**Background**

Builders of fast model aircraft need a high-voltage RC servo for thin wings and narrow fuselages. It runs straight from a two-cell lithium pack and moves a control surface through a horn and pushrod. It must fit mounts and horns that are already in use.

**Goals**

- At 8.4 V: 0.64 N m peak torque and 1,000°/s.
- At 6.0 V: 0.47 N m and 833°/s.
- Hold 0.2 N m without a pause, in still air at up to 40 °C.
- Carry these torques on a 10 mm horn, with the pushrod pulling in any direction.
- Travel at least 80° each way from the centre.
- No more than 1° of free play at the horn.
- Survive a hand turning the horn past its travel with 0.3 N m.

**Constraints**

- Mounting cut-out: 23.4 x 12.4 mm. M2 screws, either four at 28.5 x 7.4 mm or two on the centre line 28.5 mm apart.
- At most 22 mm deep below the mounting face, 34 mm high in all and 36 mm long over the mounting points. The lead's exit may take 6 mm beyond one end.
- Mass at most 20 g without the lead.
- Horn interface: 5 mm, 25-tooth spline, 3 mm engaged, with an M2.5 screw.
- Supply 5.5 to 8.4 V. Three-core lead, 250 mm long, with a JR plug. The lead must stand a 10 N pull.
- Command: a pulse of 1,520 µs at centre, at up to 333 Hz.
- Used dry, inside the airframe. No sealing is asked for.
- 2,000 a year. Works cost at most €90 each, with at most €20,000 for tools.

## Design

## What 0.64 N m does inside a 12 mm case

The cut-out leaves a body of 23 x 12 mm, with 0.2 mm of air on each side. With side walls of 0.7 mm the gear room is 10.6 mm wide, so no wheel can be much over 10 mm across.

Three load cases follow from the brief:

- **Peak.** With a last wheel of 4.8 mm pitch radius, the teeth carry 0.64 / 0.0048 = 133 N. The pushrod pulls 64 N on a 10 mm horn.
- **Continuous.** 0.2 N m is a matter of heat in the motor.
- **Hand on the horn.** 0.3 N m goes into an end stop, not into the position sensor.

## Choices that set the layout

| Question | Chosen | Alternative | Why it loses |
|---|---|---|---|
| Motor type | coreless | iron-cored, cheaper | its heavier rotor is felt at the horn times the ratio squared, about 40,800 |
| Motor position | upright, 12 x 14 mm | lying along the case | saves 2 mm of height, but needs a right-angle mesh |
| Gear axes | two axes shared by all gears behind the motor pinion | one axis for each gear | centres of 4.8 + 6 + 6 + 6 = 22.8 mm in line, where 10.8 mm is free |
| Gear material | hardened steel | moulded plastic | 133 N / (2.8 x 0.3 mm) is 158 MPa before any tooth-form factor |
| Case | milled aluminium | die-cast aluminium | three dies would use up the tool budget |
| Case | milled aluminium | moulded plastic | poor heat path, and walls down to 0.28 mm |
| Position sensor | potentiometer on the output shaft | magnet and chip | the board lies over 10 mm below the shaft's end, so a second board is needed |

The output axis stands 5.8 mm from the lead end. There the largest wheel, 10.14 mm across, clears the end wall by 0.18 mm and the side walls by 0.23 mm.

The motor is as wide as the case, so its bore leaves no wall at the sides. I open a 3.6 mm window there. The wall is 0.28 mm at the window's edges, and the brief asks for no sealing.

## A winding chosen at 6 V

A motor that just reaches 1,000°/s at 8.4 V gives 1,000 x 6 / 8.4 = 714°/s at 6.0 V, which is too slow. So I take a faster winding: 41,000 rpm, 4.9 mN m and 2.6 A at 8.4 V. The controller limits it on the higher supply.

Four spur meshes, 7:25, 7:33, 10:30 and 8:32, give 202:1. I assume 92% in each mesh, or 72% in all.

- 8.4 V, limited to 2.35 A: 4.9 x 2.35 / 2.6 = 4.4 mN m, and 4.4 x 202 x 0.72 = 0.64 N m.
- 6.0 V: 4.9 x 6 / 8.4 x 202 x 0.72 = 0.51 N m, and 41,000 x 6 / 8.4 / 202 = 145 rpm, or 870°/s. The bridge and the lead take their losses from this, and a warm winding takes about 0.4% of the torque for each kelvin.
- 0.2 N m: 0.74 A in 3.2 Ω makes 1.8 W with the copper cold.

Heat-sink compound fills the 0.025 mm gap between can and bore. I estimate a case rise of about 60 K and a winding rise of about 95 K, so the winding is class 155 °C. The middle section has five grooves, only 0.15 mm deep on its faces.

At 40 °C that makes a metal case of 100 °C, which burns a hand that reaches into the airframe. So the gear cover carries a hot-surface sign, 7.3 mm wide, on its top face beside the boss, and the instructions, still to be written, must warn the user to let the servo cool before reaching in.

## Gears that ride on each other's shafts

All gears are module 0.3. Their faces grow with the torque: 0.4, 0.5, 1.1 and 2.8 mm. The small pinions have a positive profile shift to avoid undercut, and the wheels have the same shift negative, so the centres stay standard. The last mesh has a 25° pressure angle, which thickens the tooth roots.

The third pinion is solid with its arbor, which turns in two bronze bushes. The first gear runs on that arbor's lower journal. The second runs on the output shaft's 1.8 mm spindle, with 0.04 mm of end play of its own, so the case cannot clamp it.

A hob cannot run out against a wheel. Each compound gear is therefore two pieces: the pinion's teeth are turned down to stubs at one end, and these fit a broached spline in the wheel. Retaining compound holds the joint, because a press fit could crack such small hard parts.

## Output shaft, bearings and stop

The shaft turns in two 4 x 8 x 2 ball bearings, one on top of the other, in the gear cover and a 1.5 x 6 x 2.5 one in the middle section, 9.75 mm from the middle of the pair. The cover's boss, 8.8 mm across, leaves 0.4 mm of wall round the upper one of the pair.

A single upper bearing would save 2 mm of height, but at peak the horn would put 64 x 11.8 / 8.75 = 86 N on it and the tooth force of 147 N another 92 N. In the worst pull direction these add to 178 N, against a static rating of about 140 N. A larger bearing would cut away most of the stop faces. The pair carries 64 x 13.8 / 9.75 + 92 x 8.75 / 9.75 = 173 N, or 87 N each if shared evenly; the second gear's smaller forces on the spindle ease this slightly. One of them passes its rating only if it takes more than 140 / 173 = 81% of the load. At 0.2 N m the sum is 54 N. How evenly they share it, and whether the boss's thin wall bears it, is to be checked before release.

With the pull reversed, the lower bearing sees 147 x 4.3 / 9.75 + 64 x 4.05 / 9.75 = 91 N, against a static rating of about 98 N.

A stop pin in the output wheel would have to stand inside the tooth roots, at a radius under 4.28 mm. The cover is cleared round the bearing to more than 4.1 mm, so the pin would catch almost nothing. A separate steel arm reaches 5.1 mm and meets two faces in the cover at ±100°. I count on 0.70 x 0.65 mm of contact at a lever of 4.35 mm. A hand's 0.3 N m gives 69 N, or 152 MPa, on aluminium that yields at about 276 MPa.

The potentiometer covers 220°. Its acetal shaft grips the spindle's flatted end by 0.03 mm, so it reads the output without play when new. Whether the grip outlasts creep of the acetal at up to 100 °C is to be tested before release.

## Pieces and how they are made

| Pieces | Material | Process | What it asks of the shape |
|---|---|---|---|
| Gear cover, middle section, bottom cover | aluminium 6061-T6 | milled in two set-ups, anodised; the gear cover's sign engraved by laser | rounded inside corners; seats for the gears cut in one set-up |
| Output shaft | 16MnCr5 | turned, milled, spline broached, case-hardened, ground | spline open at its end |
| Wheels and pinions | 16MnCr5 | turned, hobbed, case-hardened, ground | free run-out for the hob |
| Stop arm | 42CrMo4 | turned, milled, broached, hardened | outline open to the cutter |
| Two bushes, thrust ring | phosphor bronze | turned, ground | plain rounds |
| Strain relief | EPDM rubber | moulded | parts on the lead's centre plane |
| Control board | FR4 | etched, placed, reflowed | parts on one side |
| Insulating film, board pad | PET, foam | die-cut | flat |

Motor, potentiometer, bearings, screws and lead with plug are bought.

## Wiring without inner plugs

One board lies under the motor and the potentiometer, with its parts facing the base. Three sensor pins and two motor terminals stand in it and are soldered from the open side. The lead's three cores are soldered to it too. They pass a rubber strain relief trapped between middle section and bottom cover.

## Built upside down

1. Press the bush into the gear cover, then fit the output shaft with its two upper bearings, arm and wheel.
2. Stand the third gear in the bush, then drop the second and first gears on axles that already stand. Add thrust ring and lower bearing.
3. Lower the middle section, with its motor, over them. The motor pinion's chamfer finds the mesh.
4. Fit the potentiometer, the strain relief and the board, and solder.
5. Close the bottom cover with four M1.4 x 20 screws, which engage 2.2 mm in the gear cover.

For service the middle section lifts off with its board still soldered, because the potentiometer slides off the spindle endwise. The gears then lie open.

## Check against the brief

| Target | Verdict |
|---|---|
| 0.64 N m at 8.4 V, any pull direction | to be tested; the motor gives it by calculation with the copper cold, and in the worst direction the two upper bearings see 87 N each against 140 N, if they share evenly; the last mesh must be widened first, as told below |
| 1,000°/s at 8.4 V | to be tested; 1,218°/s before losses and the limit |
| 0.47 N m and 833°/s at 6.0 V | to be tested, with a warm winding too; 0.51 N m and 870°/s with the copper cold and before electrical losses; about 20 K of warming uses up the torque's margin, so a winding with fewer turns may be needed |
| 0.2 N m without a pause at 40 °C | to be tested; the case may reach 100 °C |
| Travel 80° each way | met, 90° |
| Play at most 1° | to be tested; about 0.5° expected |
| Hand load 0.3 N m | met by calculation, 152 MPa at the stop |
| Cut-out, screws and horn | met; 23 x 12 mm body, 2.2 mm holes at 28.5 x 7.4 mm and slots 28.5 mm apart, M2.5 thread; 3.25 mm of spline stands clear for the 3 mm asked |
| Depth, height, length, lead exit | met: 19.7, 32.5, 32.5 and 5 mm, against 22, 34, 36 and 6 mm |
| Mass 20 g | to be weighed; about 19 g without the lead, but the board's parts, the solder and a wider last mesh come on top |
| Supply, lead and plug | lead and plug met: three cores, 250 mm, JR; 5.5 to 8.4 V is to be tested with the board |
| Lead pull 10 N | to be tested |
| Command pulse | to be tested, with the firmware |
| €90 each, €20,000 for tools | not costed; milled case parts, one gear module and catalogue bearings serve it, but pieces and tools must be priced before release |

Three more weak spots stay open. Full stall is a short peak only: I estimate up to 2,700 MPa on the last mesh's flanks, and after two seconds the controller folds the current back to 0.74 A. Case-hardened steel takes about 2,400 MPa even for few cycles, so this mesh must grow from 2.8 to at least 3.6 mm wide, which the height allows. If a fault drives the arm into its stop at 0.64 N m, the pressure may reach 323 MPa and dent the cover; the stop needs more contact area or a steel insert. The first pinion has only 0.32 mm of steel between bore and tooth root; its root stress and hardening depth have to be worked out.

design.py (build123d, millimetres) builds the pieces and their assembly, and ends with product, the parts list, where each made piece names the folder of its shop programs. Its other words: bodies: what moves as one, the first standing still; joins: how the copies of a body hold; joints: a tree, each at 0 in the pose drawn; stops: copies that meet at the end of a range; couples: gears, screws, belts and cables; cables: drawn only; order: each copy with the way it comes from, and how far; show: about six seconds of the product at work; yearly: how many are made in a year; spec: the ratings, loads, sizes and flows of such a product; drives: what moves each axis. Part 1 of 2:

FILE: design.py
"""High-voltage coreless micro servo, 12 mm class, in a milled aluminium case."""

import math

from build123d import *


# Case. The three case parts share one datum: the middle of the base.
CASE_L, CASE_W, CASE_H = 23, 12, 29.25
CORNER_R = 1.2
LOWER_SEAM, UPPER_SEAM, TOP_Z = 7.25, 18.5, 26.2
ROOM_L, ROOM_W, ROOM_CUT, ROOM_R = 21.9, 10.6, 13.4, 1.6  # eight-sided room; its corners lie on x + y = ROOM_CUT
LIP_W, LIP_H, LIP_PLAY = 0.55, 0.55, 0.02  # locating lips
LEAD_IN = 0.15  # on both parts of a fit, 0.3 together
WINDOW_W, WINDOW_Z, WINDOW_TOP = 3.6, 3, 17.75
EDGE_BREAK = 0.1  # round the ears and along both seams

# Gear train, 202:1: the teeth of each pinion and its wheel, the profile shift that keeps the pinion free of undercut, and the pressure angle
MESH_1, MESH_2, MESH_3, MESH_4 = (7, 25, 0.6, 20), (7, 33, 0.65, 20), (10, 30, 0.85, 20), (8, 32, 0.5, 25)
MODULE = 0.3
PINION_ADDENDUM, WHEEL_ADDENDUM = 0.78, 1.05  # in modules; short tips keep a land on the pinions, long ones on the wheels keep the contact unbroken
BACKLASH = 0.006  # off each gear's teeth
RUNNING_PLAY = 0.01  # off each axle, which is ground to suit its lot of hardened bores; with the backlash it leaves about half a degree at the output


def centres(mesh):
    return MODULE * (mesh[0] + mesh[1]) / 2


def ratio(mesh):
    return mesh[1] / mesh[0]


def pinion_tip(mesh):
    return MODULE * (mesh[0] + 2 * (mesh[2] + PINION_ADDENDUM))


def wheel_tip(mesh):
    return MODULE * (mesh[1] + 2 * (WHEEL_ADDENDUM - mesh[2]))


OUTPUT_X = -5.7
ARBOR_X = OUTPUT_X + centres(MESH_4)
MOTOR_X = ARBOR_X + centres(MESH_1)

# Gear cover
BEVEL, BEVEL_R = 0.8, 4  # top chamfer, and the corner radius that it follows
BOSS_D, BOSS_EDGE_R, BLEND_R, SPLINE_HOLE_D = 8.8, 0.4, 0.5, 5.3  # the blend lies at the foot of the boss and the root of each ear
EAR_SPAN, EAR_Z, EAR_T, EAR_R, EAR_NOSE_R = 32.5, 19.7, 1, 1, 0.3
EAR_HOLE_D, EAR_SINK_D, EAR_PITCH_X, EAR_PITCH_Y = 2.2, 2.7, 28.5, 7.4  # M2 mounting screws
CEILING_Z, RECESS_Z = 24.05, 24.9  # over the output wheel and over the stop arm
HOLLOW_L, HOLLOW_W, HOLLOW_R, HOLLOW_X, HOLLOW_Z = 7.6, 8.4, 3.2, 6.3, 25.4  # pocket over the motor
MARK_X, MARK_Y, MARK_R, MARK_LINE, MARK_DEEP = 5, -1, 4.2, 0.3, 0.05  # hot-surface sign, engraved in the top face
TRAVEL = 90
STOP_ANGLE, STOP_CORNER_R = TRAVEL + 10, 0.8  # the stop arm lies flat on the ends of its recess only when the horn is turned by hand

# Middle section
FIN_COUNT, FIN_PITCH, FIN_Z, GROOVE_W, GROOVE_DEEP = 5, 2, 9, 1, 0.15
GROOVE_CUT, GROOVE_SAW_D = 14.7, 12  # the grooves cross the corners on x + y = GROOVE_CUT
GROOVE_ENDS = (1.1, 8.4, 2.2)  # they run out where the wall is thin: x each side of the window, y on the motor end
DECK_Z, NOSE_HOLE_D = 17.25, 3.53  # underside of the deck, and the pilot for the motor's nose
WINDOW_DEEP = 1.4  # of the window's top, which lies above the motor's shoulder
SHELF_Z, PILOT_D = 13, 5  # face and pilot of the potentiometer; the pilot's far end is the lower bearing's ledge
BAY_W = ROOM_W - 2 * LIP_W
SIDE_LIP_X = (-7.5, 0.5)

# Bottom cover
FLOOR_T, BASE_CHAMFER, NOTCH_R, NOTCH_H = 0.6, 0.2, 1.25, 0.7
WELL_Z, WELL_CUT = 1.2, 12.7  # below this height the room's corners stand further in and roof the notches

# Case screws, M1.4 x 20
SCREW_D, SCREW_PITCH, SCREW_L, SCREW_HEAD = 1.4, 0.3, 20, (2.3, 0.7)
SCREW_HOLE_D, SCREW_THREAD_L, SCREW_TAP_L, SCREW_DRILL_L = 1.5, 4, 2.8, 3.4
SCREW_X, SCREW_Y = CASE_L / 2 - CORNER_R, CASE_W / 2 - CORNER_R
SCREW_SPOTS = [(-SCREW_X, -SCREW_Y), (SCREW_X, -SCREW_Y), (SCREW_X, SCREW_Y), (-SCREW_X, SCREW_Y)]
SHORT_SCREW_L, SHORT_SCREW_HEAD = 2.5, (2, 0.5)  # M1.4 with the pan head of JCIS 10-70 type 1, for motor and potentiometer

# Coreless motor, 12 x 14; its cap ends 0.25 above the ledges of the bottom cover
MOTOR_D, CAN_L, CAN_EDGE_R, CAP_D, CAP_L = 11.95, 13, 0.6, 11.7, 1
MOTOR_BORE_D = 12  # the can's round shoulder leads it in, and heat-sink compound fills the gap
VOLTS, STALL_AMPS = 8.4, 2.6
MOTOR_SHAFT_D, MOTOR_SHAFT_L, MOTOR_FLAT, NOSE_D, NOSE_H = 1, 2, 0.1, 3.5, 0.5
TERMINAL_D, TERMINAL_L, TERMINAL_X, TERMINAL_Y = 0.6, 1.3, 2.2, 3.3
MOTOR_SCREW_Y, MOTOR_TAP_L = (-3.25, 3.25), 2  # two screws hold the motor on the deck and clock its terminals

# Ball bearings: bore, outside, width; push fits on h5 journals and in H6 seats
UPPER_BEARING, LOWER_BEARING = (4, 8, 2), (1.5, 6, 2.5)
UPPER_BEARING_Z, LOWER_BEARING_Z = 24.8, 15.8
SECOND_BEARING_Z = UPPER_BEARING_Z + UPPER_BEARING[2]  # a second upper bearing on top of the first; one alone would be overloaded at peak
SEAT_PLAY, SEAT_LEAD_IN = 0.005, 0.3
UPPER_SEAT_D, LOWER_SEAT_D = UPPER_BEARING[1] + SEAT_PLAY, LOWER_BEARING[1] + SEAT_PLAY
END_PLAY = 0.07  # of the output shaft between its bearings, and of first and third gear between their bushes
SEAT_TOP_Z = SECOND_BEARING_Z + UPPER_BEARING[2] + END_PLAY

# Wheels: width and underside of each
FIRST_WHEEL_B, SECOND_WHEEL_B, THIRD_WHEEL_B, OUTPUT_WHEEL_B = 0.4, 0.5, 1.1, 2.8
WHEEL_GAP = 0.15
FIRST_WHEEL_Z = UPPER_SEAM + WHEEL_GAP
SECOND_WHEEL_Z = FIRST_WHEEL_Z + FIRST_WHEEL_B + WHEEL_GAP
THIRD_WHEEL_Z = SECOND_WHEEL_Z + SECOND_WHEEL_B + WHEEL_GAP
OUTPUT_WHEEL_Z = THIRD_WHEEL_Z + THIRD_WHEEL_B + WHEEL_GAP

# Axles: the first gear runs on the third pinion's lower journal, the second on the output shaft's spindle
LOWER_JOURNAL_D, UPPER_JOURNAL_D, SPINDLE_D = 1.1, 1.3, 1.8
FILLET_R = 0.15  # at each axle's root
COLLAR_H, ARBOR_COLLAR_D, SPINDLE_COLLAR_D = 0.1, 1.7, 2.6  # thrust collars, which bear inside the tooth roots of the pinions
THRUST_D, THRUST_BORE_D, THRUST_T = 2.6, 1.55, 0.5  # ring between the lower bearing and the spindle's step
THRUST_Z = LOWER_BEARING_Z + LOWER_BEARING[2]
GEAR_END_PLAY = 0.04  # the second gear is shorter than its seat, so the case cannot clamp it

# Pinions: both ends of their teeth
MOTOR_PINION_Z = (18.1, DECK_Z + MOTOR_SHAFT_L)
FIRST_PINION_Z = (FIRST_WHEEL_Z, THIRD_WHEEL_Z - COLLAR_H)
SECOND_PINION_Z = (THRUST_Z + THRUST_T, OUTPUT_WHEEL_Z - COLLAR_H - GEAR_END_PLAY)
THIRD_PINION_Z = (THIRD_WHEEL_Z, OUTPUT_WHEEL_Z + OUTPUT_WHEEL_B)
FIRST_SEAT_D, SECOND_SEAT_D, THIRD_SEAT_D = 2.4, 3.3, 2.7  # over the pinions' stub teeth, which are the splines for their wheels
STUB_H, STUB_PLAY = 0.2, 0.01  # height that bears, and play over the stubs' tips
BOND_GAP = 0.02  # across a stub, the hexagon or the motor's shaft; a press fit would crack these small hard gears
THIRD_CLOCK = 180 / MESH_4[0] - 180 / MESH_3[1]  # from a tooth of the third wheel to one of its pinion
GEAR_CHAMFER, MESH_LEAD_IN = 0.1, 0.2  # on the stubs, and on the motor pinion's teeth, which find their mesh as the case closes

# Bronze bushes of the third pinion, pressed into reamed seats up to their flanges; the pad on each flange takes the end thrust
BUSH_D, BUSH_L, BUSH_PRESS = 2, 1.3, 0.01
BUSH_FLANGE_D, BUSH_FLANGE_T, BUSH_PAD_W, BUSH_PAD_H = 2.6, 0.3, 0.3, 0.1
BUSH_HEAD_H, BUSH_SINK_D, BUSH_PILOT_D, BUSH_PILOT_Z = BUSH_FLANGE_T + BUSH_PAD_H, 2.8, 1.85, 25.8
DECK_BUSH_Z, COVER_BUSH_Z = FIRST_WHEEL_Z, THIRD_PINION_Z[1] + END_PLAY  # their pads
ARBOR_Z = (DECK_BUSH_Z - BUSH_L + END_PLAY, THIRD_PINION_Z[1] + BUSH_L)

# Stop arm, between the output wheel and the upper bearing; its collar touches the inner ring only
ARM_Z = OUTPUT_WHEEL_Z + OUTPUT_WHEEL_B
ARM_R, ARM_W, ARM_T, ARM_HUB_D, ARM_ROOT_R, ARM_TIP_R, ARM_COLLAR_D = 5.1, 3.2, 0.8, 5.2, 1.6, 0.2, 4.7

# Output shaft; its spline is the 5 mm, 25-tooth servo horn standard, with right-angled serrations and an M2.5 horn screw
SPLINE_D, SPLINE_ROOT_D, SPLINE_TEETH = 5, 4.5, 25
SPLINE_TOP_Z, SPLINE_CHAMFER = 32.5, 0.15
HORN_SCREW_D, HORN_SCREW_PITCH, HORN_SINK_D, HORN_TAP_L, HORN_DRILL_L = 2.5, 0.45, 2.9, 4, 5
HEX_AF, HEX_CORNER_R = 3.4, 0.2  # carries the output wheel and the stop arm
SPINDLE_Z, TIP_FLAT, TIP_FLAT_L = 14, 0.3, 1.7  # the spindle's end has a flat toward +x, which drives the potentiometer
SHAFT_STEPS = [z - SPINDLE_Z for z in (SECOND_PINION_Z[0], OUTPUT_WHEEL_Z, UPPER_BEARING_Z, SECOND_BEARING_Z + UPPER_BEARING[2], SPLINE_TOP_Z)]

# Potentiometer; two opposite screws clamp the ears of its steel flange on the shelf, and its pins stand in the board
POT_D, POT_H, POT_FLANGE_T, POT_PILOT_PLAY, POT_PILOT_H = 6, 2.2, 0.4, 0.1, 0.6
POT_SHAFT_D, POT_SHAFT_L, POT_SOCKET_L = 2.8, 2.5, 2
POT_GRIP = 0.03  # by which the socket in its acetal shaft is smaller than the spindle's end: no play, yet it slides endwise
POT_PIN_D, POT_PIN_X, POT_PIN_PITCH, POT_PIN_L = 0.4, 1.9, 1.4, 8.5
POT_EAR_R, POT_EAR_ANGLE, POT_EAR_W, POT_TAP_L, POT_DRILL_L = 4.2, 45, 2.3, 2.7, 3.3
POT_EARS = [(k * POT_EAR_R * math.cos(math.radians(POT_EAR_ANGLE)), k * POT_EAR_R * math.sin(math.radians(POT_EAR_ANGLE))) for k in (-1, 1)]
POT_SCREW_SPOTS = [(OUTPUT_X + x, y) for x, y in POT_EARS]
MOTOR_SCREW_SPOTS = [(MOTOR_X, y) for y in MOTOR_SCREW_Y]

# Control board, parts facing the base, with its film and pad
BOARD_T, BOARD_GAP, BOARD_Z = 0.8, 0.3, DECK_Z - CAN_L - CAP_L
LEAD_PAD_X, LEAD_PAD_PITCH, LEAD_PAD_HOLE = -6.4, 1.8, 0.8
POT_PAD_X, POT_PAD_HOLE, MOTOR_PAD_HOLE = OUTPUT_X + POT_PIN_X, 0.6, 0.8
FILM_T, FILM_GAP = 0.1, 0.15
PAD_L, PAD_W, PAD_R, PAD_T, PAD_X = 2.5, 4, 1, 1.2, -8.65  # steadies the board's lead end under regulator U2, which squeezes it by a third

# Strain relief: width and height of each part
RELIEF_Z = 6.9
RELIEF_FLANGE, RELIEF_FLANGE_T = (5.8, 3.8), 0.9
RELIEF_ROOT, RELIEF_TIP, RELIEF_L = (5.2, 3.3), (4.8, 2.7), 5
RELIEF_NECK, RELIEF_COLLAR, RELIEF_COLLAR_T = (4.6, 2.4), (4.6, 4.2), 1
RELIEF_GRIP = 0.3  # by which its bore is smaller than the lead, and its neck higher than the notch
RELIEF_R, NECK_R = 0.7, 1

# Lead, 250 long, and its JR plug
CORE_D, LEAD_L = 1, 250
# Its run: (length, 0) is a straight, (radius, degrees) a bend to the right, each with the height at its end
LEAD_RUN = [(6, 0, RELIEF_Z), (5.5, 180, CORE_D / 2), (15, 0, CORE_D / 2), (8, -45, CORE_D / 2), (12.5, 0, CORE_D / 2), (8.2, 1305, 4.4)]
PLUG_L, PLUG_W, PLUG_H, PLUG_PITCH, PLUG_KEY = 14.3, 7.9, 2.7, 2.54, 0.7

UP, DOWN, FLIPPED = (0, 0, 1), (0, 0, -1), (180, 0, 0)
ON_BASE = (Align.CENTER, Align.CENTER, Align.MIN)
HANGING = (Align.CENTER, Align.CENTER, Align.MAX)


def level(z):
    return Plane.XY.offset(z)


def case_outline():
    with BuildSketch() as outline:
        RectangleRounded(CASE_L, CASE_W, CORNER_R)
    return outline.sketch


def room_corners(inset=0.0, width=ROOM_W, corner=ROOM_CUT):
    """The eight-sided room inside the case; its cut corners leave metal round the screws."""
    x, y, cut = ROOM_L / 2 - inset, width / 2 - inset, corner - inset * math.sqrt(2)
    return [(x, x - cut), (x, cut - x), (cut - y, y), (y - cut, y), (-x, cut - x), (-x, x - cut), (y - cut, -y), (cut - y, -y)]


def room_outline(inset=0.0, radius=ROOM_R, corner=ROOM_CUT):
    with BuildSketch() as room:
        Polygon(*room_corners(inset, corner=corner), align=None)
        fillet(room.vertices(), radius)
    return room.sketch


def bay_outline(inset=0.0, radius=ROOM_R):
    """The sensor bay of the middle section; its far end lies in the motor's bore."""
    corners = [corner for corner in room_corners(inset, BAY_W) if corner[0] < 0]
    with BuildSketch() as bay:
        Polygon(*corners, (MOTOR_X + 2, corners[-1][1]), (MOTOR_X + 2, corners[0][1]), align=None)
        fillet(bay.vertices(), radius)
    return bay.sketch


def ear_outline():
    with BuildSketch() as ears:
        RectangleRounded(EAR_SPAN, CASE_W, EAR_R)
        with Locations((-EAR_PITCH_X / 2 - EAR_HOLE_D, 0), (EAR_PITCH_X / 2 + EAR_HOLE_D, 0)):
            SlotCenterToCenter(2 * EAR_HOLE_D, EAR_HOLE_D, mode=Mode.SUBTRACT)
        fillet(ears.vertices().filter_by(lambda v: abs(v.X) > EAR_SPAN / 2 - 0.01 and abs(v.Y) < EAR_HOLE_D), EAR_NOSE_R)
    return ears.sketch


def stop_recess(corner=STOP_CORNER_R):
    """The lead end of the gear room, deepened for the stop arm; the two slanted ends are the stop faces."""
    corners, lean = [point for point in room_corners() if point[0] < 0], math.radians(STOP_ANGLE - 90)
    middle = OUTPUT_X + ARM_W / 2 / math.cos(lean)
    end = middle + ROOM_W / 2 * math.tan(lean)
    with BuildSketch() as recess:
        Polygon(*corners, (end, corners[-1][1]), (middle, 0), (end, corners[0][1]), align=None)
        fillet(recess.vertices().filter_by(lambda v: v.X < OUTPUT_X), ROOM_R)
        fillet(recess.vertices().group_by(Axis.X)[-1], corner)
    return recess.sketch


def hexagon(across):
    with BuildSketch() as section:
        RegularPolygon(across / 2, 6, major_radius=False)
        fillet(section.vertices(), HEX_CORNER_R)
    return section.sketch


def flatted(d, flat):
    """A round with a flat of this depth toward +x."""
    with BuildSketch() as section:
        Circle(d / 2)
        with Locations((-flat, 0)):
            Rectangle(d, 2 * d, mode=Mode.INTERSECT)
    return section.sketch


def spline_section(outside=SPLINE_D):
    with BuildSketch() as section:
        Circle(outside / 2)
        deep = outside / 2 - SPLINE_ROOT_D / 2
        with PolarLocations(SPLINE_ROOT_D / 2, SPLINE_TEETH, 90):
            Polygon((0, 0), (deep, -deep), (deep, deep), align=None, mode=Mode.SUBTRACT)
    return section.sketch


def bush_seat(deep):
    """What is cut for a bush, down from its pad: the flange's sink, and the reamed hole with its lead-in."""
    with BuildPart() as seat:
        Cylinder(BUSH_SINK_D / 2, BUSH_HEAD_H, align=HANGING)
        Cylinder(BUSH_D / 2, deep, align=HANGING)
        chamfer(seat.edges().filter_by_position(Axis.Z, -BUSH_HEAD_H, -BUSH_HEAD_H).sort_by(SortBy.RADIUS)[0], LEAD_IN)
    return seat.part


def ear_blends():
    """The cove between each ear and the end wall; it wraps the corners and dies out on the side faces."""
    with BuildPart() as blends:
        with Locations(level(EAR_Z)):
            Box(EAR_SPAN, 2 * CASE_W, EAR_T, align=ON_BASE)
        extrude(level(EAR_Z) * case_outline(), 2 * EAR_T)
        fillet(blends.faces().filter_by(Plane.XY).sort_by(Axis.Z)[1].inner_wires()[0].edges(), BLEND_R)
        Box(CASE_L + 2 * BLEND_R, CASE_W, CASE_H, align=ON_BASE, mode=Mode.INTERSECT)
    return blends.part


def groove_outline():
    """What the slitting saw takes at one groove: shallow along the faces, deep across the corners."""
    r, (near, far, end) = GROOVE_SAW_D / 2, GROOVE_ENDS
    x, y = CASE_L / 2 - GROOVE_DEEP + r, CASE_W / 2 - GROOVE_DEEP + r
    with BuildSketch() as cut:
        for side in (-1, 1):
            with Locations(((near - CASE_L) / 2, side * y)):
                SlotCenterToCenter(near + CASE_L, GROOVE_SAW_D)
            with Locations(((far + CASE_L) / 2, side * y)):
                SlotCenterToCenter(CASE_L - far, GROOVE_SAW_D)
            with Locations((x, side * (end + CASE_W) / 2)):
                SlotCenterToCenter(CASE_W - end, GROOVE_SAW_D, rotation=90)
        with Locations((-x, 0)):
            Rectangle(GROOVE_SAW_D, 2 * CASE_W)
        with PolarLocations(GROOVE_CUT / math.sqrt(2) + r, 4, 45):
            Rectangle(GROOVE_SAW_D, CASE_L)
    return cut.sketch


def hot_mark():
    """The hot-surface sign: three waves of heat over a line, in a triangle."""
    wave = [(MARK_LINE / 2 * math.sin(math.pi * k / 4), 0.19 * k - 0.5) for k in range(9)]
    outline = [(x + MARK_LINE / 2, y) for x, y in wave] + [(x - MARK_LINE / 2, y) for x, y in reversed(wave)]
    with BuildSketch() as mark:
        for r, mode in ((MARK_R, Mode.ADD), (MARK_R - 2 * MARK_LINE, Mode.SUBTRACT)):
            Polygon(*[(r * math.cos(math.radians(a)), r * math.sin(math.radians(a))) for a in (90, 210, 330)], align=None, mode=mode)
        with Locations((0, -1.05)):
            Rectangle(3.6, MARK_LINE)
        with GridLocations(0.85, 0, 3, 1):
            Polygon(*outline, align=None)
    return mark.sketch


def relief_notch():
    """The opening for the strain relief's neck, partly in the bottom cover and partly in the middle section."""
    with BuildSketch(Plane.YZ.offset(-CASE_L / 2)) as notch:
        with Locations((0, RELIEF_Z)):
            RectangleRounded(*RELIEF_NECK, NECK_R)
    return notch.sketch


def tooth_outline(teeth, shift, angle, tip_d, thicker=0.0):
    """Involute teeth, the first one on +x."""
    alpha, pitch = math.radians(angle), MODULE * teeth / 2
    base, root, tip = pitch * math.cos(alpha), pitch + MODULE * (shift - 1.25), tip_d / 2
    involute = lambda a: math.tan(a) - a
    thick = MODULE * (math.pi / 2 + 2 * shift * math.tan(alpha)) - BACKLASH + thicker
    half = lambda r: thick / (2 * pitch) + involute(alpha) - involute(math.acos(min(base / r, 1)))
    at = lambda r, a: (r * math.cos(a), r * math.sin(a))
    foot = base if base > root + 0.1 * MODULE else root
    radii = [foot + (tip - foot) * (k / 4) ** 1.5 for k in range(5)]
    step = 2 * math.pi / teeth
    with BuildLine() as tooth:
        for side in (-1, 1):
            Spline([at(r, side * half(r)) for r in radii])
            if foot > root:
                Line(at(root, side * half(foot)), at(foot, side * half(foot)))
        ThreePointArc(at(tip, -half(tip)), at(tip, 0), at(tip, half(tip)))
        ThreePointArc(at(root, half(foot)), at(root, step / 2), at(root, step - half(foot)))
    return Face(Wire([edge.rotate(Axis.Z, 360 * k / teeth) for k in range(teeth) for edge in tooth.edges()]))


def make_gear_cover():
    with BuildPart() as cover:
        extrude(level(UPPER_SEAM) * case_outline(), TOP_Z - UPPER_SEAM)
        with BuildSketch(level(TOP_Z)):
            RectangleRounded(CASE_L - 2 * BEVEL, CASE_W - 2 * BEVEL, BEVEL_R - BEVEL)
        extrude(amount=UPPER_SEAM - TOP_Z, taper=-45, mode=Mode.INTERSECT)
        with BuildPart() as ears:
            extrude(level(EAR_Z) * ear_outline(), EAR_T)
            chamfer(ears.edges().group_by(Axis.Z)[-1], EDGE_BREAK)
        add(ear_blends())
        with BuildSketch(Plane.XZ) as boss:
            with Locations((0, TOP_Z)):
                Rectangle(BOSS_D / 2 + BLEND_R, CASE_H - TOP_Z, align=Align.MIN)
            with Locations((BOSS_D / 2, TOP_Z)):
                RectangleRounded(BOSS_D, BOSS_D, BLEND_R, align=Align.MIN, mode=Mode.SUBTRACT)
            fillet(boss.vertices().group_by(Axis.Y)[-1].sort_by(Axis.X)[-1], BOSS_EDGE_R)
        with Locations((OUTPUT_X, 0)):
            add(revolve(axis=Axis.Z, mode=Mode.PRIVATE))
        with Locations(level(EAR_Z + EAR_T)), GridLocations(EAR_PITCH_X, EAR_PITCH_Y, 2, 2):
            CounterSinkHole(EAR_HOLE_D / 2, EAR_SINK_D / 2, counter_sink_angle=90)
        # Gear room, hollow, stop recess, seats of bearing and bush, and tapped holes
        extrude(level(UPPER_SEAM) * room_outline(), CEILING_Z - UPPER_SEAM, mode=Mode.SUBTRACT)
        chamfer(cover.faces().sort_by(Axis.Z)[0].inner_wires()[0].edges(), LEAD_IN)
        with BuildSketch(level(CEILING_Z)):
            with Locations((HOLLOW_X, 0)):
                RectangleRounded(HOLLOW_L, HOLLOW_W, HOLLOW_R)
        extrude(amount=HOLLOW_Z - CEILING_Z, mode=Mode.SUBTRACT)
        extrude(level(CEILING_Z) * stop_recess(), RECESS_Z - CEILING_Z, mode=Mode.SUBTRACT)
        with Locations(Location((OUTPUT_X, 0, RECESS_Z), FLIPPED)):
            CounterSinkHole(UPPER_SEAT_D / 2, UPPER_SEAT_D / 2 + LEAD_IN, SEAT_TOP_Z - RECESS_Z, 90)
            Hole(SPLINE_HOLE_D / 2)
        with Locations(Location((ARBOR_X, 0, COVER_BUSH_Z), FLIPPED)):
            add(bush_seat(BUSH_L), mode=Mode.SUBTRACT)
            Hole(BUSH_PILOT_D / 2, BUSH_PILOT_Z - COVER_BUSH_Z)
        extrude(Location((MARK_X, MARK_Y, TOP_Z)) * hot_mark(), -MARK_DEEP, mode=Mode.SUBTRACT)
        with Locations(level(UPPER_SEAM)), Locations(*SCREW_SPOTS):
            Cylinder(SCREW_D / 2, SCREW_TAP_L, align=ON_BASE, mode=Mode.SUBTRACT)
            Cylinder((SCREW_D - SCREW_PITCH) / 2, SCREW_DRILL_L, align=ON_BASE, mode=Mode.SUBTRACT)
    return cover.part


def make_middle_section():
    with BuildPart() as middle:
        extrude(level(LOWER_SEAM) * case_outline(), UPPER_SEAM - LOWER_SEAM)
        chamfer(middle.edges().filter_by(Plane.XY), EDGE_BREAK)
        for k in range(FIN_COUNT):
            extrude(level(FIN_Z + k * FIN_PITCH) * groove_outline(), GROOVE_W / 2, both=True, mode=Mode.SUBTRACT)
        with Locations((MOTOR_X, 0, DECK_Z)):
            Cylinder(MOTOR_BORE_D / 2, DECK_Z, align=HANGING, mode=Mode.SUBTRACT)
            Box(WINDOW_W, 2 * CASE_W, DECK_Z, align=HANGING, mode=Mode.SUBTRACT)
            Hole(NOSE_HOLE_D / 2)
        with BuildSketch(level(DECK_Z)):
            with Locations((MOTOR_X, 0)), GridLocations(0, 2 * (CASE_W - WINDOW_DEEP), 1, 2):
                RectangleRounded(WINDOW_W, CASE_W, ROOM_R)
        extrude(amount=WINDOW_TOP - DECK_Z, mode=Mode.SUBTRACT)
        # Lips, sensor bay, seats and holes
        extrude(level(UPPER_SEAM) * room_outline(LIP_PLAY), LIP_H)
        chamfer(middle.edges().group_by(Axis.Z)[-1], LEAD_IN)
        extrude(level(UPPER_SEAM) * room_outline(LIP_W), LIP_H, mode=Mode.SUBTRACT)
        with Locations((sum(SIDE_LIP_X) / 2, 0, LOWER_SEAM)):
            Box(SIDE_LIP_X[1] - SIDE_LIP_X[0], ROOM_W - 2 * LIP_PLAY, LIP_H, align=HANGING)
        chamfer(middle.edges().group_by(Axis.Z)[0].filter_by(Axis.X), LEAD_IN)
        extrude(level(SHELF_Z) * bay_outline(), -SHELF_Z, mode=Mode.SUBTRACT)
        extrude(relief_notch(), CORNER_R, mode=Mode.SUBTRACT)
        with Locations(Location((OUTPUT_X, 0, SHELF_Z), FLIPPED)):
            CounterSinkHole(PILOT_D / 2, PILOT_D / 2 + SEAT_LEAD_IN, UPPER_SEAM - SHELF_Z, 90)
        with Locations((OUTPUT_X, 0, UPPER_SEAM)):
            CounterSinkHole(LOWER_SEAT_D / 2, LOWER_SEAT_D / 2 + SEAT_LEAD_IN, UPPER_SEAM - LOWER_BEARING_Z, 90)
        with Locations((ARBOR_X, 0, DECK_BUSH_Z)):
            add(bush_seat(DECK_BUSH_Z - DECK_Z), mode=Mode.SUBTRACT)
        with Locations(level(SHELF_Z)), Locations(*POT_SCREW_SPOTS):
            Cylinder(SCREW_D / 2, POT_TAP_L, align=ON_BASE, mode=Mode.SUBTRACT)
            Cylinder((SCREW_D - SCREW_PITCH) / 2, POT_DRILL_L, align=ON_BASE, mode=Mode.SUBTRACT)
        with Locations(*SCREW_SPOTS, *MOTOR_SCREW_SPOTS):
            Hole(SCREW_HOLE_D / 2)
    return middle.part


def make_bottom_cover():
    with BuildPart() as cover:
        extrude(case_outline(), LOWER_SEAM)
        chamfer(cover.edges().group_by(Axis.Z)[0], BASE_CHAMFER)
        with BuildSketch():
            with GridLocations(CASE_L + 2 * CORNER_R, CASE_W + 2 * CORNER_R, 2, 2):
                RectangleRounded(4 * CORNER_R + 2 * NOTCH_R, 4 * CORNER_R + 2 * NOTCH_R, NOTCH_R)
        extrude(amount=NOTCH_H, mode=Mode.SUBTRACT)
        # Room, its lead-in and its well
        extrude(level(WELL_Z) * room_outline(), LOWER_SEAM, mode=Mode.SUBTRACT)
        chamfer(cover.faces().sort_by(Axis.Z)[-1].inner_wires()[0].edges(), LEAD_IN)
        extrude(level(FLOOR_T) * room_outline(corner=WELL_CUT), WELL_Z - FLOOR_T, mode=Mode.SUBTRACT)
        with Locations((MOTOR_X, 0, WINDOW_Z)):
            Cylinder(MOTOR_BORE_D / 2, LOWER_SEAM, align=ON_BASE, mode=Mode.SUBTRACT)
            Box(WINDOW_W, 2 * CASE_W, LOWER_SEAM, align=ON_BASE, mode=Mode.SUBTRACT)
        extrude(relief_notch(), CORNER_R, mode=Mode.SUBTRACT)
        with Locations(*SCREW_SPOTS):
            Hole(SCREW_HOLE_D / 2)
    return cover.part


def rim(part, z, k):
    """The k-th smallest circular edge at this height."""
    return part.edges().filter_by(GeomType.CIRCLE).filter_by_position(Axis.Z, z - 1e-4, z + 1e-4).sort_by(SortBy.RADIUS)[k]


def make_output_shaft():
    """Origin: the lower end of the spindle."""
    step, seat, journal, spline, top = SHAFT_STEPS
    with BuildPart() as shaft:
        with Locations((0, 0, spline)):
            Cylinder(SPLINE_D / 2, top - spline, align=ON_BASE)
        chamfer(rim(shaft, top, 0), SPLINE_CHAMFER)
        extrude(level(spline) * spline_section(SPLINE_D + 0.05), top - spline, mode=Mode.INTERSECT)
        # Journal, hexagon, collar and stepped spindle
        with BuildPart():
            with Locations((0, 0, seat)):
                Cone(HEX_AF / 2 - LEAD_IN, HEX_AF / 2 - LEAD_IN + journal - seat, journal - seat, align=ON_BASE)
            extrude(level(seat) * hexagon(HEX_AF), journal - seat, mode=Mode.INTERSECT)
        with Locations((0, 0, journal)):
            Cylinder(UPPER_BEARING[0] / 2, spline - journal, align=ON_BASE)
        with Locations((0, 0, seat)):
            Cylinder(SPINDLE_COLLAR_D / 2, COLLAR_H, align=HANGING)
            Cylinder((SPINDLE_D - RUNNING_PLAY) / 2, seat - step, align=HANGING)
        fillet(rim(shaft, seat - COLLAR_H, 0), FILLET_R)
        Cylinder(LOWER_BEARING[0] / 2, step, align=ON_BASE)
        chamfer(rim(shaft, 0, 0), LEAD_IN)
        with Locations((LOWER_BEARING[0] - TIP_FLAT, 0)):
            Box(LOWER_BEARING[0], LOWER_BEARING[0], TIP_FLAT_L, align=ON_BASE, mode=Mode.SUBTRACT)
        with Locations((0, 0, top)):
            CounterSinkHole(HORN_SCREW_D / 2, HORN_SINK_D / 2, HORN_TAP_L, 90)
            Hole((HORN_SCREW_D - HORN_SCREW_PITCH) / 2, HORN_DRILL_L)
    return shaft.part


def make_output_wheel():
    with BuildPart() as wheel:
        extrude(tooth_outline(MESH_4[1], -MESH_4[2], MESH_4[3], wheel_tip(MESH_4)), OUTPUT_WHEEL_B, UP)
        with Locations((0, 0, OUTPUT_WHEEL_B)):
            CounterSinkHole(HEX_AF / 2, HEX_AF / 2 + LEAD_IN, counter_sink_angle=90)
        extrude(hexagon(HEX_AF + BOND_GAP), OUTPUT_WHEEL_B, mode=Mode.SUBTRACT)
    return wheel.part


def arm_outline():
    with BuildSketch() as outline:
        Circle(ARM_R)
        Rectangle(2 * ARM_R, ARM_W, align=(Align.MAX, Align.CENTER), mode=Mode.INTERSECT)
        Circle(ARM_HUB_D / 2)
        corners = outline.vertices().filter_by(lambda v: abs(v.Y) > ARM_W / 4)
        fillet(corners.group_by(Axis.X)[-1], ARM_ROOT_R)
        fillet(outline.vertices().filter_by(lambda v: abs(v.Y) > ARM_W / 4).group_by(Axis.X)[0], ARM_TIP_R)
    return outline.sketch


def make_stop_arm():
    with BuildPart() as arm:
        extrude(arm_outline(), ARM_T)
        Cylinder(ARM_COLLAR_D / 2, UPPER_BEARING_Z - ARM_Z, align=ON_BASE)
        with Locations((0, 0, UPPER_BEARING_Z - ARM_Z)):
            CounterSinkHole(HEX_AF / 2, HEX_AF / 2 + LEAD_IN, counter_sink_angle=90)
        extrude(hexagon(HEX_AF + BOND_GAP), UPPER_BEARING_Z - ARM_Z, mode=Mode.SUBTRACT)
    return arm.part


def spline_bore(mesh, seat, clock):
    """A wheel's bore, which takes the stub teeth of the next mesh's pinion by their flanks."""
    with BuildSketch() as bore:
        add(tooth_outline(mesh[0], *mesh[2:], seat + 2 * STUB_PLAY, BOND_GAP), rotation=clock)
        Circle(seat / 2 - STUB_H)
    return bore.sketch


def wheel(mesh, width, next_mesh, seat, clock=0.0):
    with BuildPart() as disc:
        extrude(tooth_outline(mesh[1], -mesh[2], mesh[3], wheel_tip(mesh)), width, UP)
        extrude(spline_bore(next_mesh, seat, clock), width, UP, mode=Mode.SUBTRACT)
    return disc.part


def stubbed_teeth(mesh, ends, shoulder, seat):
    """Below the shoulder the teeth are turned down to stubs, which carry the wheel."""
    with BuildPart() as teeth:
        extrude(tooth_outline(mesh[0], *mesh[2:], pinion_tip(mesh)), ends[1] - ends[0], UP)
        with BuildSketch(Plane.XZ):
            r, high = seat / 2, shoulder - ends[0]
            Polygon((r - GEAR_CHAMFER / 2, 0), (seat, 0), (seat, high), (r, high), (r, GEAR_CHAMFER), align=None)
        revolve(axis=Axis.Z, mode=Mode.SUBTRACT)
    return teeth.part


def pinion(mesh, ends, shoulder, seat, bore):
    """A pinion that runs on an axle; its lead-in also clears the axle's fillet."""
    with BuildPart() as gear:
        add(stubbed_teeth(mesh, ends, shoulder, seat))
        with Locations((0, 0, ends[1] - ends[0])):
            CounterSinkHole(bore / 2, bore / 2 + FILLET_R, counter_sink_angle=90)
    return gear.part


def make_motor_pinion():
    width, tip = MOTOR_PINION_Z[1] - MOTOR_PINION_Z[0], pinion_tip(MESH_1)
    with BuildPart() as gear:
        extrude(tooth_outline(MESH_1[0], *MESH_1[2:], tip), width, UP)
        Cone(tip / 2 - MESH_LEAD_IN + width, tip / 2 - MESH_LEAD_IN, width, align=ON_BASE, mode=Mode.INTERSECT)
        extrude(flatted(MOTOR_SHAFT_D + BOND_GAP, MOTOR_FLAT), width, mode=Mode.SUBTRACT)
    return gear.part


def make_first_wheel():
    return wheel(MESH_1, FIRST_WHEEL_B, MESH_2, FIRST_SEAT_D)


def make_first_pinion():
    return pinion(MESH_2, FIRST_PINION_Z, FIRST_WHEEL_Z + FIRST_WHEEL_B, FIRST_SEAT_D, LOWER_JOURNAL_D)


def make_second_wheel():
    return wheel(MESH_2, SECOND_WHEEL_B, MESH_3, SECOND_SEAT_D)


def make_second_pinion():
    return pinion(MESH_3, SECOND_PINION_Z, SECOND_WHEEL_Z + SECOND_WHEEL_B, SECOND_SEAT_D, SPINDLE_D)


def make_third_wheel():
    return wheel(MESH_3, THIRD_WHEEL_B, MESH_4, THIRD_SEAT_D, THIRD_CLOCK)


def make_third_pinion():
    """Cut on its own arbor, so the teeth stand on solid steel. Origin: the lower end of the teeth."""
    length, (low, high) = THIRD_PINION_Z[1] - THIRD_PINION_Z[0], (z - THIRD_PINION_Z[0] for z in ARBOR_Z)
    with BuildPart() as gear:
        add(stubbed_teeth(MESH_4, THIRD_PINION_Z, THIRD_WHEEL_Z + THIRD_WHEEL_B, THIRD_SEAT_D))
        Cylinder(ARBOR_COLLAR_D / 2, COLLAR_H, align=HANGING)
        Cylinder((LOWER_JOURNAL_D - RUNNING_PLAY) / 2, -low, align=HANGING)
        Cylinder((UPPER_JOURNAL_D - RUNNING_PLAY) / 2, high, align=ON_BASE)
        fillet([rim(gear, -COLLAR_H, 0), rim(gear, length, 0)], FILLET_R)
        chamfer([rim(gear, low, 0), rim(gear, high, 0)], LEAD_IN)
    return gear.part


def bush(bore):
    """Origin: the end that is pressed in first."""
    with BuildPart() as sleeve:
        Cylinder((BUSH_D + BUSH_PRESS) / 2, BUSH_L - BUSH_PAD_H, align=ON_BASE)
        chamfer(rim(sleeve, 0, 0), LEAD_IN)
        with Locations((0, 0, BUSH_L - BUSH_HEAD_H)):
            Cylinder(BUSH_FLANGE_D / 2, BUSH_FLANGE_T, align=ON_BASE)
        with Locations((0, 0, BUSH_L)):
            Cylinder(bore / 2 + BUSH_PAD_W, BUSH_PAD_H, align=HANGING)
            CounterSinkHole(bore / 2, bore / 2 + FILLET_R, counter_sink_angle=90)
    return sleeve.part


def make_deck_bush():
    return bush(LOWER_JOURNAL_D)


def make_cover_bush():
    return bush(UPPER_JOURNAL_D)


def make_thrust_ring():
    with BuildPart() as ring:
        Cylinder(THRUST_D / 2, THRUST_T, align=ON_BASE)
        Hole(THRUST_BORE_D / 2)
    return ring.part


def relief_body():
    """Origin: on the lead's centre line, at the case's end face."""
    wall = (CASE_L - ROOM_L) / 2
    with BuildPart() as body:
        with BuildSketch(Plane.YZ):
            RectangleRounded(*RELIEF_FLANGE, RELIEF_R)
        extrude(amount=-RELIEF_FLANGE_T)
        for x, size in ((-RELIEF_FLANGE_T, RELIEF_ROOT), (-RELIEF_L, RELIEF_TIP)):
            with BuildSketch(Plane.YZ.offset(x)):
                RectangleRounded(*size, RELIEF_R)
        loft(ruled=True)
        with BuildSketch(Plane.YZ):
            RectangleRounded(RELIEF_NECK[0], RELIEF_NECK[1] + RELIEF_GRIP, NECK_R)
        extrude(amount=wall)
        with BuildSketch(Plane.YZ.offset(wall)):
            RectangleRounded(*RELIEF_COLLAR, NECK_R)
        extrude(amount=RELIEF_COLLAR_T)
    return body.part


def relief_bore():
    with BuildSketch(Plane.YZ) as section:
        SlotOverall(3 * CORE_D - RELIEF_GRIP, CORE_D - RELIEF_GRIP)
    return section.sketch


def make_strain_relief():
    with BuildPart() as relief:
        add(relief_body())
        extrude(relief_bore(), 2 * RELIEF_L, both=True, mode=Mode.SUBTRACT)
    return relief.part


LEAD_PADS = [(LEAD_PAD_X, k * LEAD_PAD_PITCH) for k in (-1, 0, 1)]
POT_PADS = [(POT_PAD_X, k * POT_PIN_PITCH) for k in (-1, 0, 1)]
MOTOR_PADS = [(MOTOR_X + TERMINAL_X, k * TERMINAL_Y) for k in (-1, 1)]


def make_control_board():
    with BuildPart() as board:
        extrude(room_outline(BOARD_GAP), BOARD_T)
        for pads, hole in ((LEAD_PADS, LEAD_PAD_HOLE), (POT_PADS, POT_PAD_HOLE), (MOTOR_PADS, MOTOR_PAD_HOLE)):
            with Locations(*pads):
                Hole(hole / 2)
    return board.part


def make_insulating_film():
    with BuildPart() as film:
        extrude(room_outline(FILM_GAP, corner=WELL_CUT), FILM_T)
    return film.part


def make_board_pad():
    with BuildPart() as pad:
        with BuildSketch():
            RectangleRounded(PAD_L, PAD_W, PAD_R)
        extrude(amount=PAD_T)
    return pad.part


def make_motor_can():
    """Origin of can, end cap and rotor: the middle of the can's front face."""
    with BuildPart() as can:
        Cylinder(MOTOR_D / 2, CAN_L, align=HANGING)
        fillet(can.edges().group_by(Axis.Z)[-1], CAN_EDGE_R)
        Cylinder(NOSE_D / 2, NOSE_H, align=ON_BASE)
        chamfer(rim(can, NOSE_H, 0), LEAD_IN)
        Hole(MOTOR_SHAFT_D / 2 + 0.03)
        with Locations(*[(0, y) for y in MOTOR_SCREW_Y]):
            Hole(SCREW_D / 2, MOTOR_TAP_L)
    return can.part


def make_motor_end_cap():
    with BuildPart() as cap:
        with Locations((0, 0, -CAN_L)):
            Cylinder(CAP_D / 2, CAP_L, align=HANGING)
        chamfer(cap.edges().group_by(Axis.Z)[0], LEAD_IN)
    return cap.part


def make_motor_terminal():
    with BuildPart() as terminal:
        Cylinder(TERMINAL_D / 2, TERMINAL_L, align=HANGING)
    return terminal.part


def make_motor_rotor():
    with BuildPart() as rotor:
        with Locations((0, 0, MOTOR_SHAFT_L)):
            Cylinder(MOTOR_SHAFT_D / 2, MOTOR_SHAFT_L + CAN_L - 0.05, align=HANGING)
        chamfer(rotor.edges().group_by(Axis.Z)[-1], GEAR_CHAMFER / 2)
        with Locations((MOTOR_SHAFT_D - MOTOR_FLAT, 0, MOTOR_PINION_Z[0] - DECK_Z)):
            Box(MOTOR_SHAFT_D, MOTOR_SHAFT_D, MOTOR_SHAFT_L, align=ON_BASE, mode=Mode.SUBTRACT)
    return rotor.part


def make_potentiometer_flange():
    """Origin of flange, body and shaft: the middle of the face that lies on the shelf."""
    with BuildPart() as flange:
        with BuildSketch():
            Circle(POT_D / 2)
            SlotCenterToCenter(2 * POT_EAR_R, POT_EAR_W, rotation=POT_EAR_ANGLE)
        extrude(amount=-POT_FLANGE_T)
        Cylinder((PILOT_D - POT_PILOT_PLAY) / 2, POT_PILOT_H, align=ON_BASE)
        Hole(POT_SHAFT_D / 2 + 0.03)
        with Locations(*POT_EARS):
            Hole(SCREW_HOLE_D / 2)
    return flange.part


def make_potentiometer_body():
    with BuildPart() as body:
        with Locations((0, 0, -POT_FLANGE_T)):
            Cylinder(POT_D / 2, POT_H, align=HANGING)
            Hole(POT_SHAFT_D / 2 + 0.03, POT_H - 0.5)
    return body.part


def make_potentiometer_shaft():
    socket = LOWER_BEARING[0] - POT_GRIP
    with BuildPart() as shaft:
        with Locations((0, 0, POT_SHAFT_L)):
            Cylinder(POT_SHAFT_D / 2, POT_SHAFT_L + POT_FLANGE_T + POT_H - 0.55, align=HANGING)
            CounterSinkHole(socket / 2 - TIP_FLAT, socket / 2 + LEAD_IN, POT_SOCKET_L, 90)
        extrude(level(POT_SHAFT_L) * flatted(socket, TIP_FLAT), -POT_SOCKET_L, mode=Mode.SUBTRACT)
    return shaft.part


def make_potentiometer_pin():
    with BuildPart() as pin:
        Cylinder(POT_PIN_D / 2, POT_PIN_L, align=HANGING)
        chamfer(pin.edges().group_by(Axis.Z)[0], POT_PIN_D / 4)
    return pin.part


def inner_ring(bore, outside, width):
    with BuildPart() as ring:
        Cylinder(bore / 2 + (outside - bore) / 8, width, align=ON_BASE)
        Hole(bore / 2)
    return ring.part


def outer_ring(bore, outside, width):
    wall = (outside - bore) / 8
    with BuildPart() as ring:
        Cylinder(outside / 2, width, align=ON_BASE)
        chamfer(ring.edges().filter_by(GeomType.CIRCLE), 0.08)
        with Locations((0, 0, 0), (0, 0, width)):
            Cylinder(outside / 2 - wall, 0.3, mode=Mode.SUBTRACT)
        Hole(bore / 2 + wall + 0.04)
    return ring.part


def make_upper_inner_ring():
    return inner_ring(*UPPER_BEARING)


def make_upper_outer_ring():
    return outer_ring(*UPPER_BEARING)


def make_lower_inner_ring():
    return inner_ring(*LOWER_BEARING)


def make_lower_outer_ring():
    return outer_ring(*LOWER_BEARING)


def cross_head_screw(d, length, head_d, head_h):
    with BuildPart() as screw:
        Cylinder(head_d / 2, head_h, align=ON_BASE)
        fillet(screw.edges().group_by(Axis.Z)[-1], head_h * 0.45)
        with Locations((0, 0, head_h)), PolarLocations(0, 2, angular_range=180):
            Box(head_d * 0.55, d * 0.22, head_h * 0.7, align=HANGING, mode=Mode.SUBTRACT)
        Cylinder(d / 2, length, align=HANGING)
        chamfer(screw.edges().group_by(Axis.Z)[0], d * 0.12)
    return screw.part


def make_case_screw():
    return cross_head_screw(SCREW_D, SCREW_L, *SCREW_HEAD)


def make_sensor_screw():
    return cross_head_screw(SCREW_D, SHORT_SCREW_L, *SHORT_SCREW_HEAD)


def make_motor_screw():
    return cross_head_screw(SCREW_D, SHORT_SCREW_L, *SHORT_SCREW_HEAD)


def make_plug():
    """JR receiver plug; two chamfered edges key it. Origin: the middle of the face that the lead enters."""
    with BuildPart() as plug:
        Box(PLUG_L, PLUG_W, PLUG_H, align=(Align.MIN, Align.CENTER, Align.CENTER))
        chamfer(plug.edges().filter_by(Axis.X).group_by(Axis.Z)[-1], PLUG_KEY)
        with GridLocations(0, PLUG_PITCH, 1, 3):
            Box(3, 1.7, 1.7, mode=Mode.SUBTRACT)  # wire entries
            with Locations((PLUG_L, 0, 0)):
                Box(PLUG_L, 0.9, 0.9, mode=Mode.SUBTRACT)  # sockets
            with Locations((PLUG_L * 0.6, 0, PLUG_H / 2)):
                Box(2.5, 1.3, 0.8, mode=Mode.SUBTRACT)  # latch windows
    return plug.part


def lead_line():
    x, y, z, heading = -CASE_L / 2 - RELIEF_L, 0, RELIEF_Z, math.pi
    stations = [(x, y, z, heading)]
    tail = LEAD_L - sum(size * math.radians(abs(turn)) or size for size, turn, _ in LEAD_RUN)
    for size, turn, end_z in [*LEAD_RUN, (tail, 0, PLUG_W / 2)]:
        count = max(abs(turn) // 45, 1)
        angle, rise = math.radians(turn) / count, (end_z - z) / count
        chord = 2 * size * math.sin(abs(angle) / 2) or size
        for _ in range(count):
            x, y = x + chord * math.cos(heading - angle / 2), y + chord * math.sin(heading - angle / 2)
            z, heading = z + rise, heading - angle
            stations.append((x, y, z, heading))
    return stations


def lead_core(k, colour):
    """One core, from its pad on the board to its contact in the plug, which lies on its edge."""
    through = [["case", [*LEAD_PADS[k + 1], BOARD_Z], UP], ["case", [-ROOM_L / 2 + RELIEF_COLLAR_T, k * CORE_D, RELIEF_Z], [-1, 0, 0]]]
    stations = lead_line()
    for before, (x, y, z, heading), after in zip([stations[0], *stations], stations, stations[1:]):
        slope = 0 if z in (before[2], after[2]) else (after[2] - z) / math.dist((x, y), after[:2])
        through.append(["case", [x + k * CORE_D * math.sin(heading), y - k * CORE_D * math.cos(heading), z], [math.cos(heading), math.sin(heading), slope]])
    x, y, z, heading = stations[-1]
    through.append(["case", [x, y, z + k * PLUG_PITCH], [math.cos(heading), math.sin(heading), 0]])
    return {"d": CORE_D, "finish": f"{colour} plastic", "through": through}


def in_mesh(teeth):
    """The turn that puts a tooth gap toward -x."""
    return (0, 0, 180 + 180 / teeth)

if __name__ == "__main__":
    *PLUG_AT, PLUG_HEADING = lead_line()[-1]
    case_screw, sensor_screw, motor_screw = make_case_screw(), make_sensor_screw(), make_motor_screw()
    motor_terminal, potentiometer_pin = make_motor_terminal(), make_potentiometer_pin()
    upper_inner_ring, upper_outer_ring = make_upper_inner_ring(), make_upper_outer_ring()
    assembly = Compound(children=[
        Location((0, 0, 0)) * make_middle_section(),  # Middle section-1
        Location((0, 0, 0)) * make_gear_cover(),  # Gear cover-1
        Location((0, 0, 0)) * make_bottom_cover(),  # Bottom cover-1
        *[Location((x, y, NOTCH_H), FLIPPED) * case_screw for x, y in SCREW_SPOTS],  # Case screw
        Location((MOTOR_X, 0, DECK_Z)) * make_motor_can(),  # Motor can-1
        Location((MOTOR_X, 0, DECK_Z)) * make_motor_end_cap(),  # Motor end cap-1
        *[Location((x, y, BOARD_Z)) * motor_terminal for x, y in MOTOR_PADS],  # Motor terminal
        Location((MOTOR_X, 0, DECK_Z), in_mesh(MESH_1[0])) * make_motor_rotor(),  # Motor rotor-1
        Location((MOTOR_X, 0, MOTOR_PINION_Z[0]), in_mesh(MESH_1[0])) * make_motor_pinion(),  # Motor pinion-1
        *[Location((x, y, UPPER_SEAM)) * motor_screw for x, y in MOTOR_SCREW_SPOTS],  # Motor screw
        Location((ARBOR_X, 0, DECK_BUSH_Z - BUSH_L)) * make_deck_bush(),  # Deck bush-1
        Location((ARBOR_X, 0, COVER_BUSH_Z + BUSH_L), FLIPPED) * make_cover_bush(),  # Cover bush-1
        Location((ARBOR_X, 0, FIRST_WHEEL_Z)) * make_first_wheel(),  # First wheel-1
        Location((ARBOR_X, 0, FIRST_PINION_Z[0]), in_mesh(MESH_2[0])) * make_first_pinion(),  # First pinion-1
        Location((OUTPUT_X, 0, THRUST_Z)) * make_thrust_ring(),  # Thrust ring-1
        Location((OUTPUT_X, 0, SECOND_WHEEL_Z)) * make_second_wheel(),  # Second wheel-1
        Location((OUTPUT_X, 0, SECOND_PINION_Z[0])) * make_second_pinion(),  # Second pinion-1
        Location((ARBOR_X, 0, THIRD_WHEEL_Z), in_mesh(MESH_3[1])) * make_third_wheel(),  # Third wheel-1
        Location((ARBOR_X, 0, THIRD_PINION_Z[0]), in_mesh(MESH_4[0])) * make_third_pinion(),  # Third pinion-1
        Location((OUTPUT_X, 0, OUTPUT_WHEEL_Z)) * make_output_wheel(),  # Output wheel-1
        Location((OUTPUT_X, 0, ARM_Z)) * make_stop_arm(),  # Stop arm-1
        Location((OUTPUT_X, 0, SPINDLE_Z)) * make_output_shaft(),  # Output shaft-1
        *[Location((OUTPUT_X, 0, z)) * upper_inner_ring for z in (UPPER_BEARING_Z, SECOND_BEARING_Z)],  # Upper inner ring
        *[Location((OUTPUT_X, 0, z)) * upper_outer_ring for z in (UPPER_BEARING_Z, SECOND_BEARING_Z)],  # Upper outer ring
        Location((OUTPUT_X, 0, LOWER_BEARING_Z)) * make_lower_inner_ring(),  # Lower inner ring-1
        Location((OUTPUT_X, 0, LOWER_BEARING_Z)) * make_lower_outer_ring(),  # Lower outer ring-1
        Location((OUTPUT_X, 0, SHELF_Z)) * make_potentiometer_flange(),  # Potentiometer flange-1
        Location((OUTPUT_X, 0, SHELF_Z)) * make_potentiometer_body(),  # Potentiometer body-1
        Location((OUTPUT_X, 0, SHELF_Z)) * make_potentiometer_shaft(),  # Potentiometer shaft-1
        *[Location((x, y, SHELF_Z - POT_FLANGE_T - POT_H)) * potentiometer_pin for x, y in POT_PADS],  # Potentiometer pin
        *[Location((x, y, SHELF_Z - POT_FLANGE_T), FLIPPED) * sensor_screw for x, y in POT_SCREW_SPOTS],  # Sensor screw
        Location((0, 0, BOARD_Z), FLIPPED) * make_control_board(),  # Control board-1
        Location((0, 0, FLOOR_T)) * make_insulating_film(),  # Insulating film-1
        Location((PAD_X, 0, FLOOR_T + FILM_T)) * make_board_pad(),  # Board pad-1
        Location((-CASE_L / 2, 0, RELIEF_Z)) * make_strain_relief(),  # Strain relief-1
        Location(PLUG_AT, (0, 0, math.degrees(PLUG_HEADING))) * Location((0, 0, 0), (90, 0, 0)) * make_plug(),  # Plug-1
    ])

MOTOR = f"coreless motor 12 x 14, flatted shaft 1, two M1.4 in its face, {VOLTS} V, 41000 rpm, 4.9 mNm and {STALL_AMPS} A at stall, winding class 155"
POT = "servo potentiometer 6 mm, 5k linear, 220 degrees, flanged, hollow shaft for a 1.5 D end, long pins"
UPPER, LOWER = "ball bearing MR84, 4 x 8 x 2", "ball bearing 601X, 1.5 x 6 x 2.5"
GEAR_STEEL, TOUGH_STEEL, BRONZE = "case-hardening steel 16MnCr5", "alloy steel 42CrMo4", "phosphor bronze"
SHORT_SCREW = {"bought": "cross-recessed precision screw M1.4 x 2.5, pan head 2 x 0.5", "material": "steel, nickel plated", "finish": "nickel", "grams": 0.04,
               "threads": [{"male": True, "d": SCREW_D, "pitch": SCREW_PITCH, "from": [0, 0, 0], "to": [0, 0, -SHORT_SCREW_L]}]}
MOTOR_PARTS = ["Motor can-1", "Motor end cap-1", "Motor terminal-1", "Motor terminal-2", "Motor rotor-1"]
POT_PINS = [f"Potentiometer pin-{k + 1}" for k in range(len(POT_PADS))]

product = {
    "name": "High-voltage coreless micro servo, 12 mm",
    "yearly": 2000,
    "pieces": {
        "Gear cover": {"folder": "gear_cover", "material": "aluminium 6061-T6", "finish": "silver anodised aluminium"},
        "Middle section": {"folder": "middle_section", "material": "aluminium 6061-T6", "finish": "#6c7a89 anodised aluminium"},
        "Bottom cover": {"folder": "bottom_cover", "material": "aluminium 6061-T6", "finish": "silver anodised aluminium"},
        "Output shaft": {"folder": "output_shaft", "material": GEAR_STEEL, "finish": "blackened steel"},
        "Output wheel": {"folder": "output_wheel", "material": GEAR_STEEL, "finish": "steel"},
        "Third pinion": {"folder": "third_pinion", "material": GEAR_STEEL, "finish": "steel"},
        "Third wheel": {"folder": "third_wheel", "material": GEAR_STEEL, "finish": "steel"},
        "Second pinion": {"folder": "second_pinion", "material": GEAR_STEEL, "finish": "steel"},
        "Second wheel": {"folder": "second_wheel", "material": GEAR_STEEL, "finish": "steel"},
        "First pinion": {"folder": "first_pinion", "material": GEAR_STEEL, "finish": "steel"},
        "First wheel": {"folder": "first_wheel", "material": GEAR_STEEL, "finish": "steel"},
        "Motor pinion": {"folder": "motor_pinion", "material": GEAR_STEEL, "finish": "steel"},
        "Stop arm": {"folder": "stop_arm", "material": TOUGH_STEEL, "finish": "steel"},
        "Thrust ring": {"folder": "thrust_ring", "material": BRONZE, "finish": "bronze"},
        "Deck bush": {"folder": "deck_bush", "material": BRONZE, "finish": "bronze"},
        "Cover bush": {"folder": "cover_bush", "material": BRONZE, "finish": "bronze"},
        "Strain relief": {"folder": "strain_relief", "material": "rubber EPDM", "finish": "black rubber"},
        "Control board": {"folder": "control_board", "material": "FR4", "finish": "green plastic"},
        "Insulating film": {"folder": "insulating_film", "material": "PET", "finish": "#d9a441 plastic"},
        "Board pad": {"folder": "board_pad", "material": "foam", "finish": "dark grey foam"},
        "Motor can": {"bought": MOTOR, "material": "steel, nickel plated", "finish": "nickel", "grams": 5.3,
                      "threads": [{"male": False, "d": SCREW_D, "pitch": SCREW_PITCH, "from": [0, y, 0], "to": [0, y, -MOTOR_TAP_L]} for y in MOTOR_SCREW_Y]},
        "Motor end cap": {"bought": MOTOR, "material": "PBT-GF30", "finish": "black plastic", "grams": 0.25},
        "Motor terminal": {"bought": MOTOR, "material": "brass C260", "finish": "brass"},
        "Motor rotor": {"bought": MOTOR, "material": "stainless steel", "finish": "steel", "grams": 0.1},
        "Potentiometer flange": {"bought": POT, "material": "steel, nickel plated", "finish": "nickel", "grams": 0.13},
        "Potentiometer body": {"bought": POT, "material": "PBT-GF30", "finish": "#23406e plastic", "grams": 0.1},
        "Potentiometer shaft": {"bought": POT, "material": "acetal (POM)", "finish": "white plastic", "grams": 0.03},
        "Potentiometer pin": {"bought": POT, "material": "phosphor bronze", "finish": "tin", "grams": 0.01},
        "Upper inner ring": {"bought": UPPER, "material": "bearing steel 100Cr6", "finish": "steel", "grams": 0.11},
        "Upper outer ring": {"bought": UPPER, "material": "bearing steel 100Cr6", "finish": "steel", "grams": 0.25},
        "Lower inner ring": {"bought": LOWER, "material": "bearing steel 100Cr6", "finish": "steel", "grams": 0.08},
        "Lower outer ring": {"bought": LOWER, "material": "bearing steel 100Cr6", "finish": "steel", "grams": 0.24},
        "Case screw": {"bought": "cross-recessed precision screw M1.4 x 20, pan head 2.3 x 0.7", "material": "steel, nickel plated", "finish": "nickel", "grams": 0.25,
                       "threads": [{"male": True, "d": SCREW_D, "pitch": SCREW_PITCH, "from": [0, 0, SCREW_THREAD_L - SCREW_L], "to": [0, 0, -SCREW_L]}]},
        "Sensor screw": SHORT_SCREW,
        "Motor screw": SHORT_SCREW,
        # The lead itself stands under "cables", and its 1.5 g are not counted
        "Plug": {"bought": "JR servo plug, 3 poles at 2.54, 8.4 V 3 A, crimped on a 250 mm lead of 26 AWG", "material": "PA6", "finish": "black plastic", "grams": 0.45},
    },
    "bodies": {
        "case": ["Middle section-1"],
        # Inner rings and thrust ring are slip fits that friction takes round with the shaft
        "output": ["Output shaft-1", "Output wheel-1", "Stop arm-1", "Upper inner ring-1", "Upper inner ring-2", "Lower inner ring-1", "Thrust ring-1", "Potentiometer shaft-1"],
        "third gear": ["Third pinion-1", "Third wheel-1"],
        "second gear": ["Second pinion-1", "Second wheel-1"],
        "first gear": ["First pinion-1", "First wheel-1"],
        "rotor": ["Motor rotor-1", "Motor pinion-1"],
    },
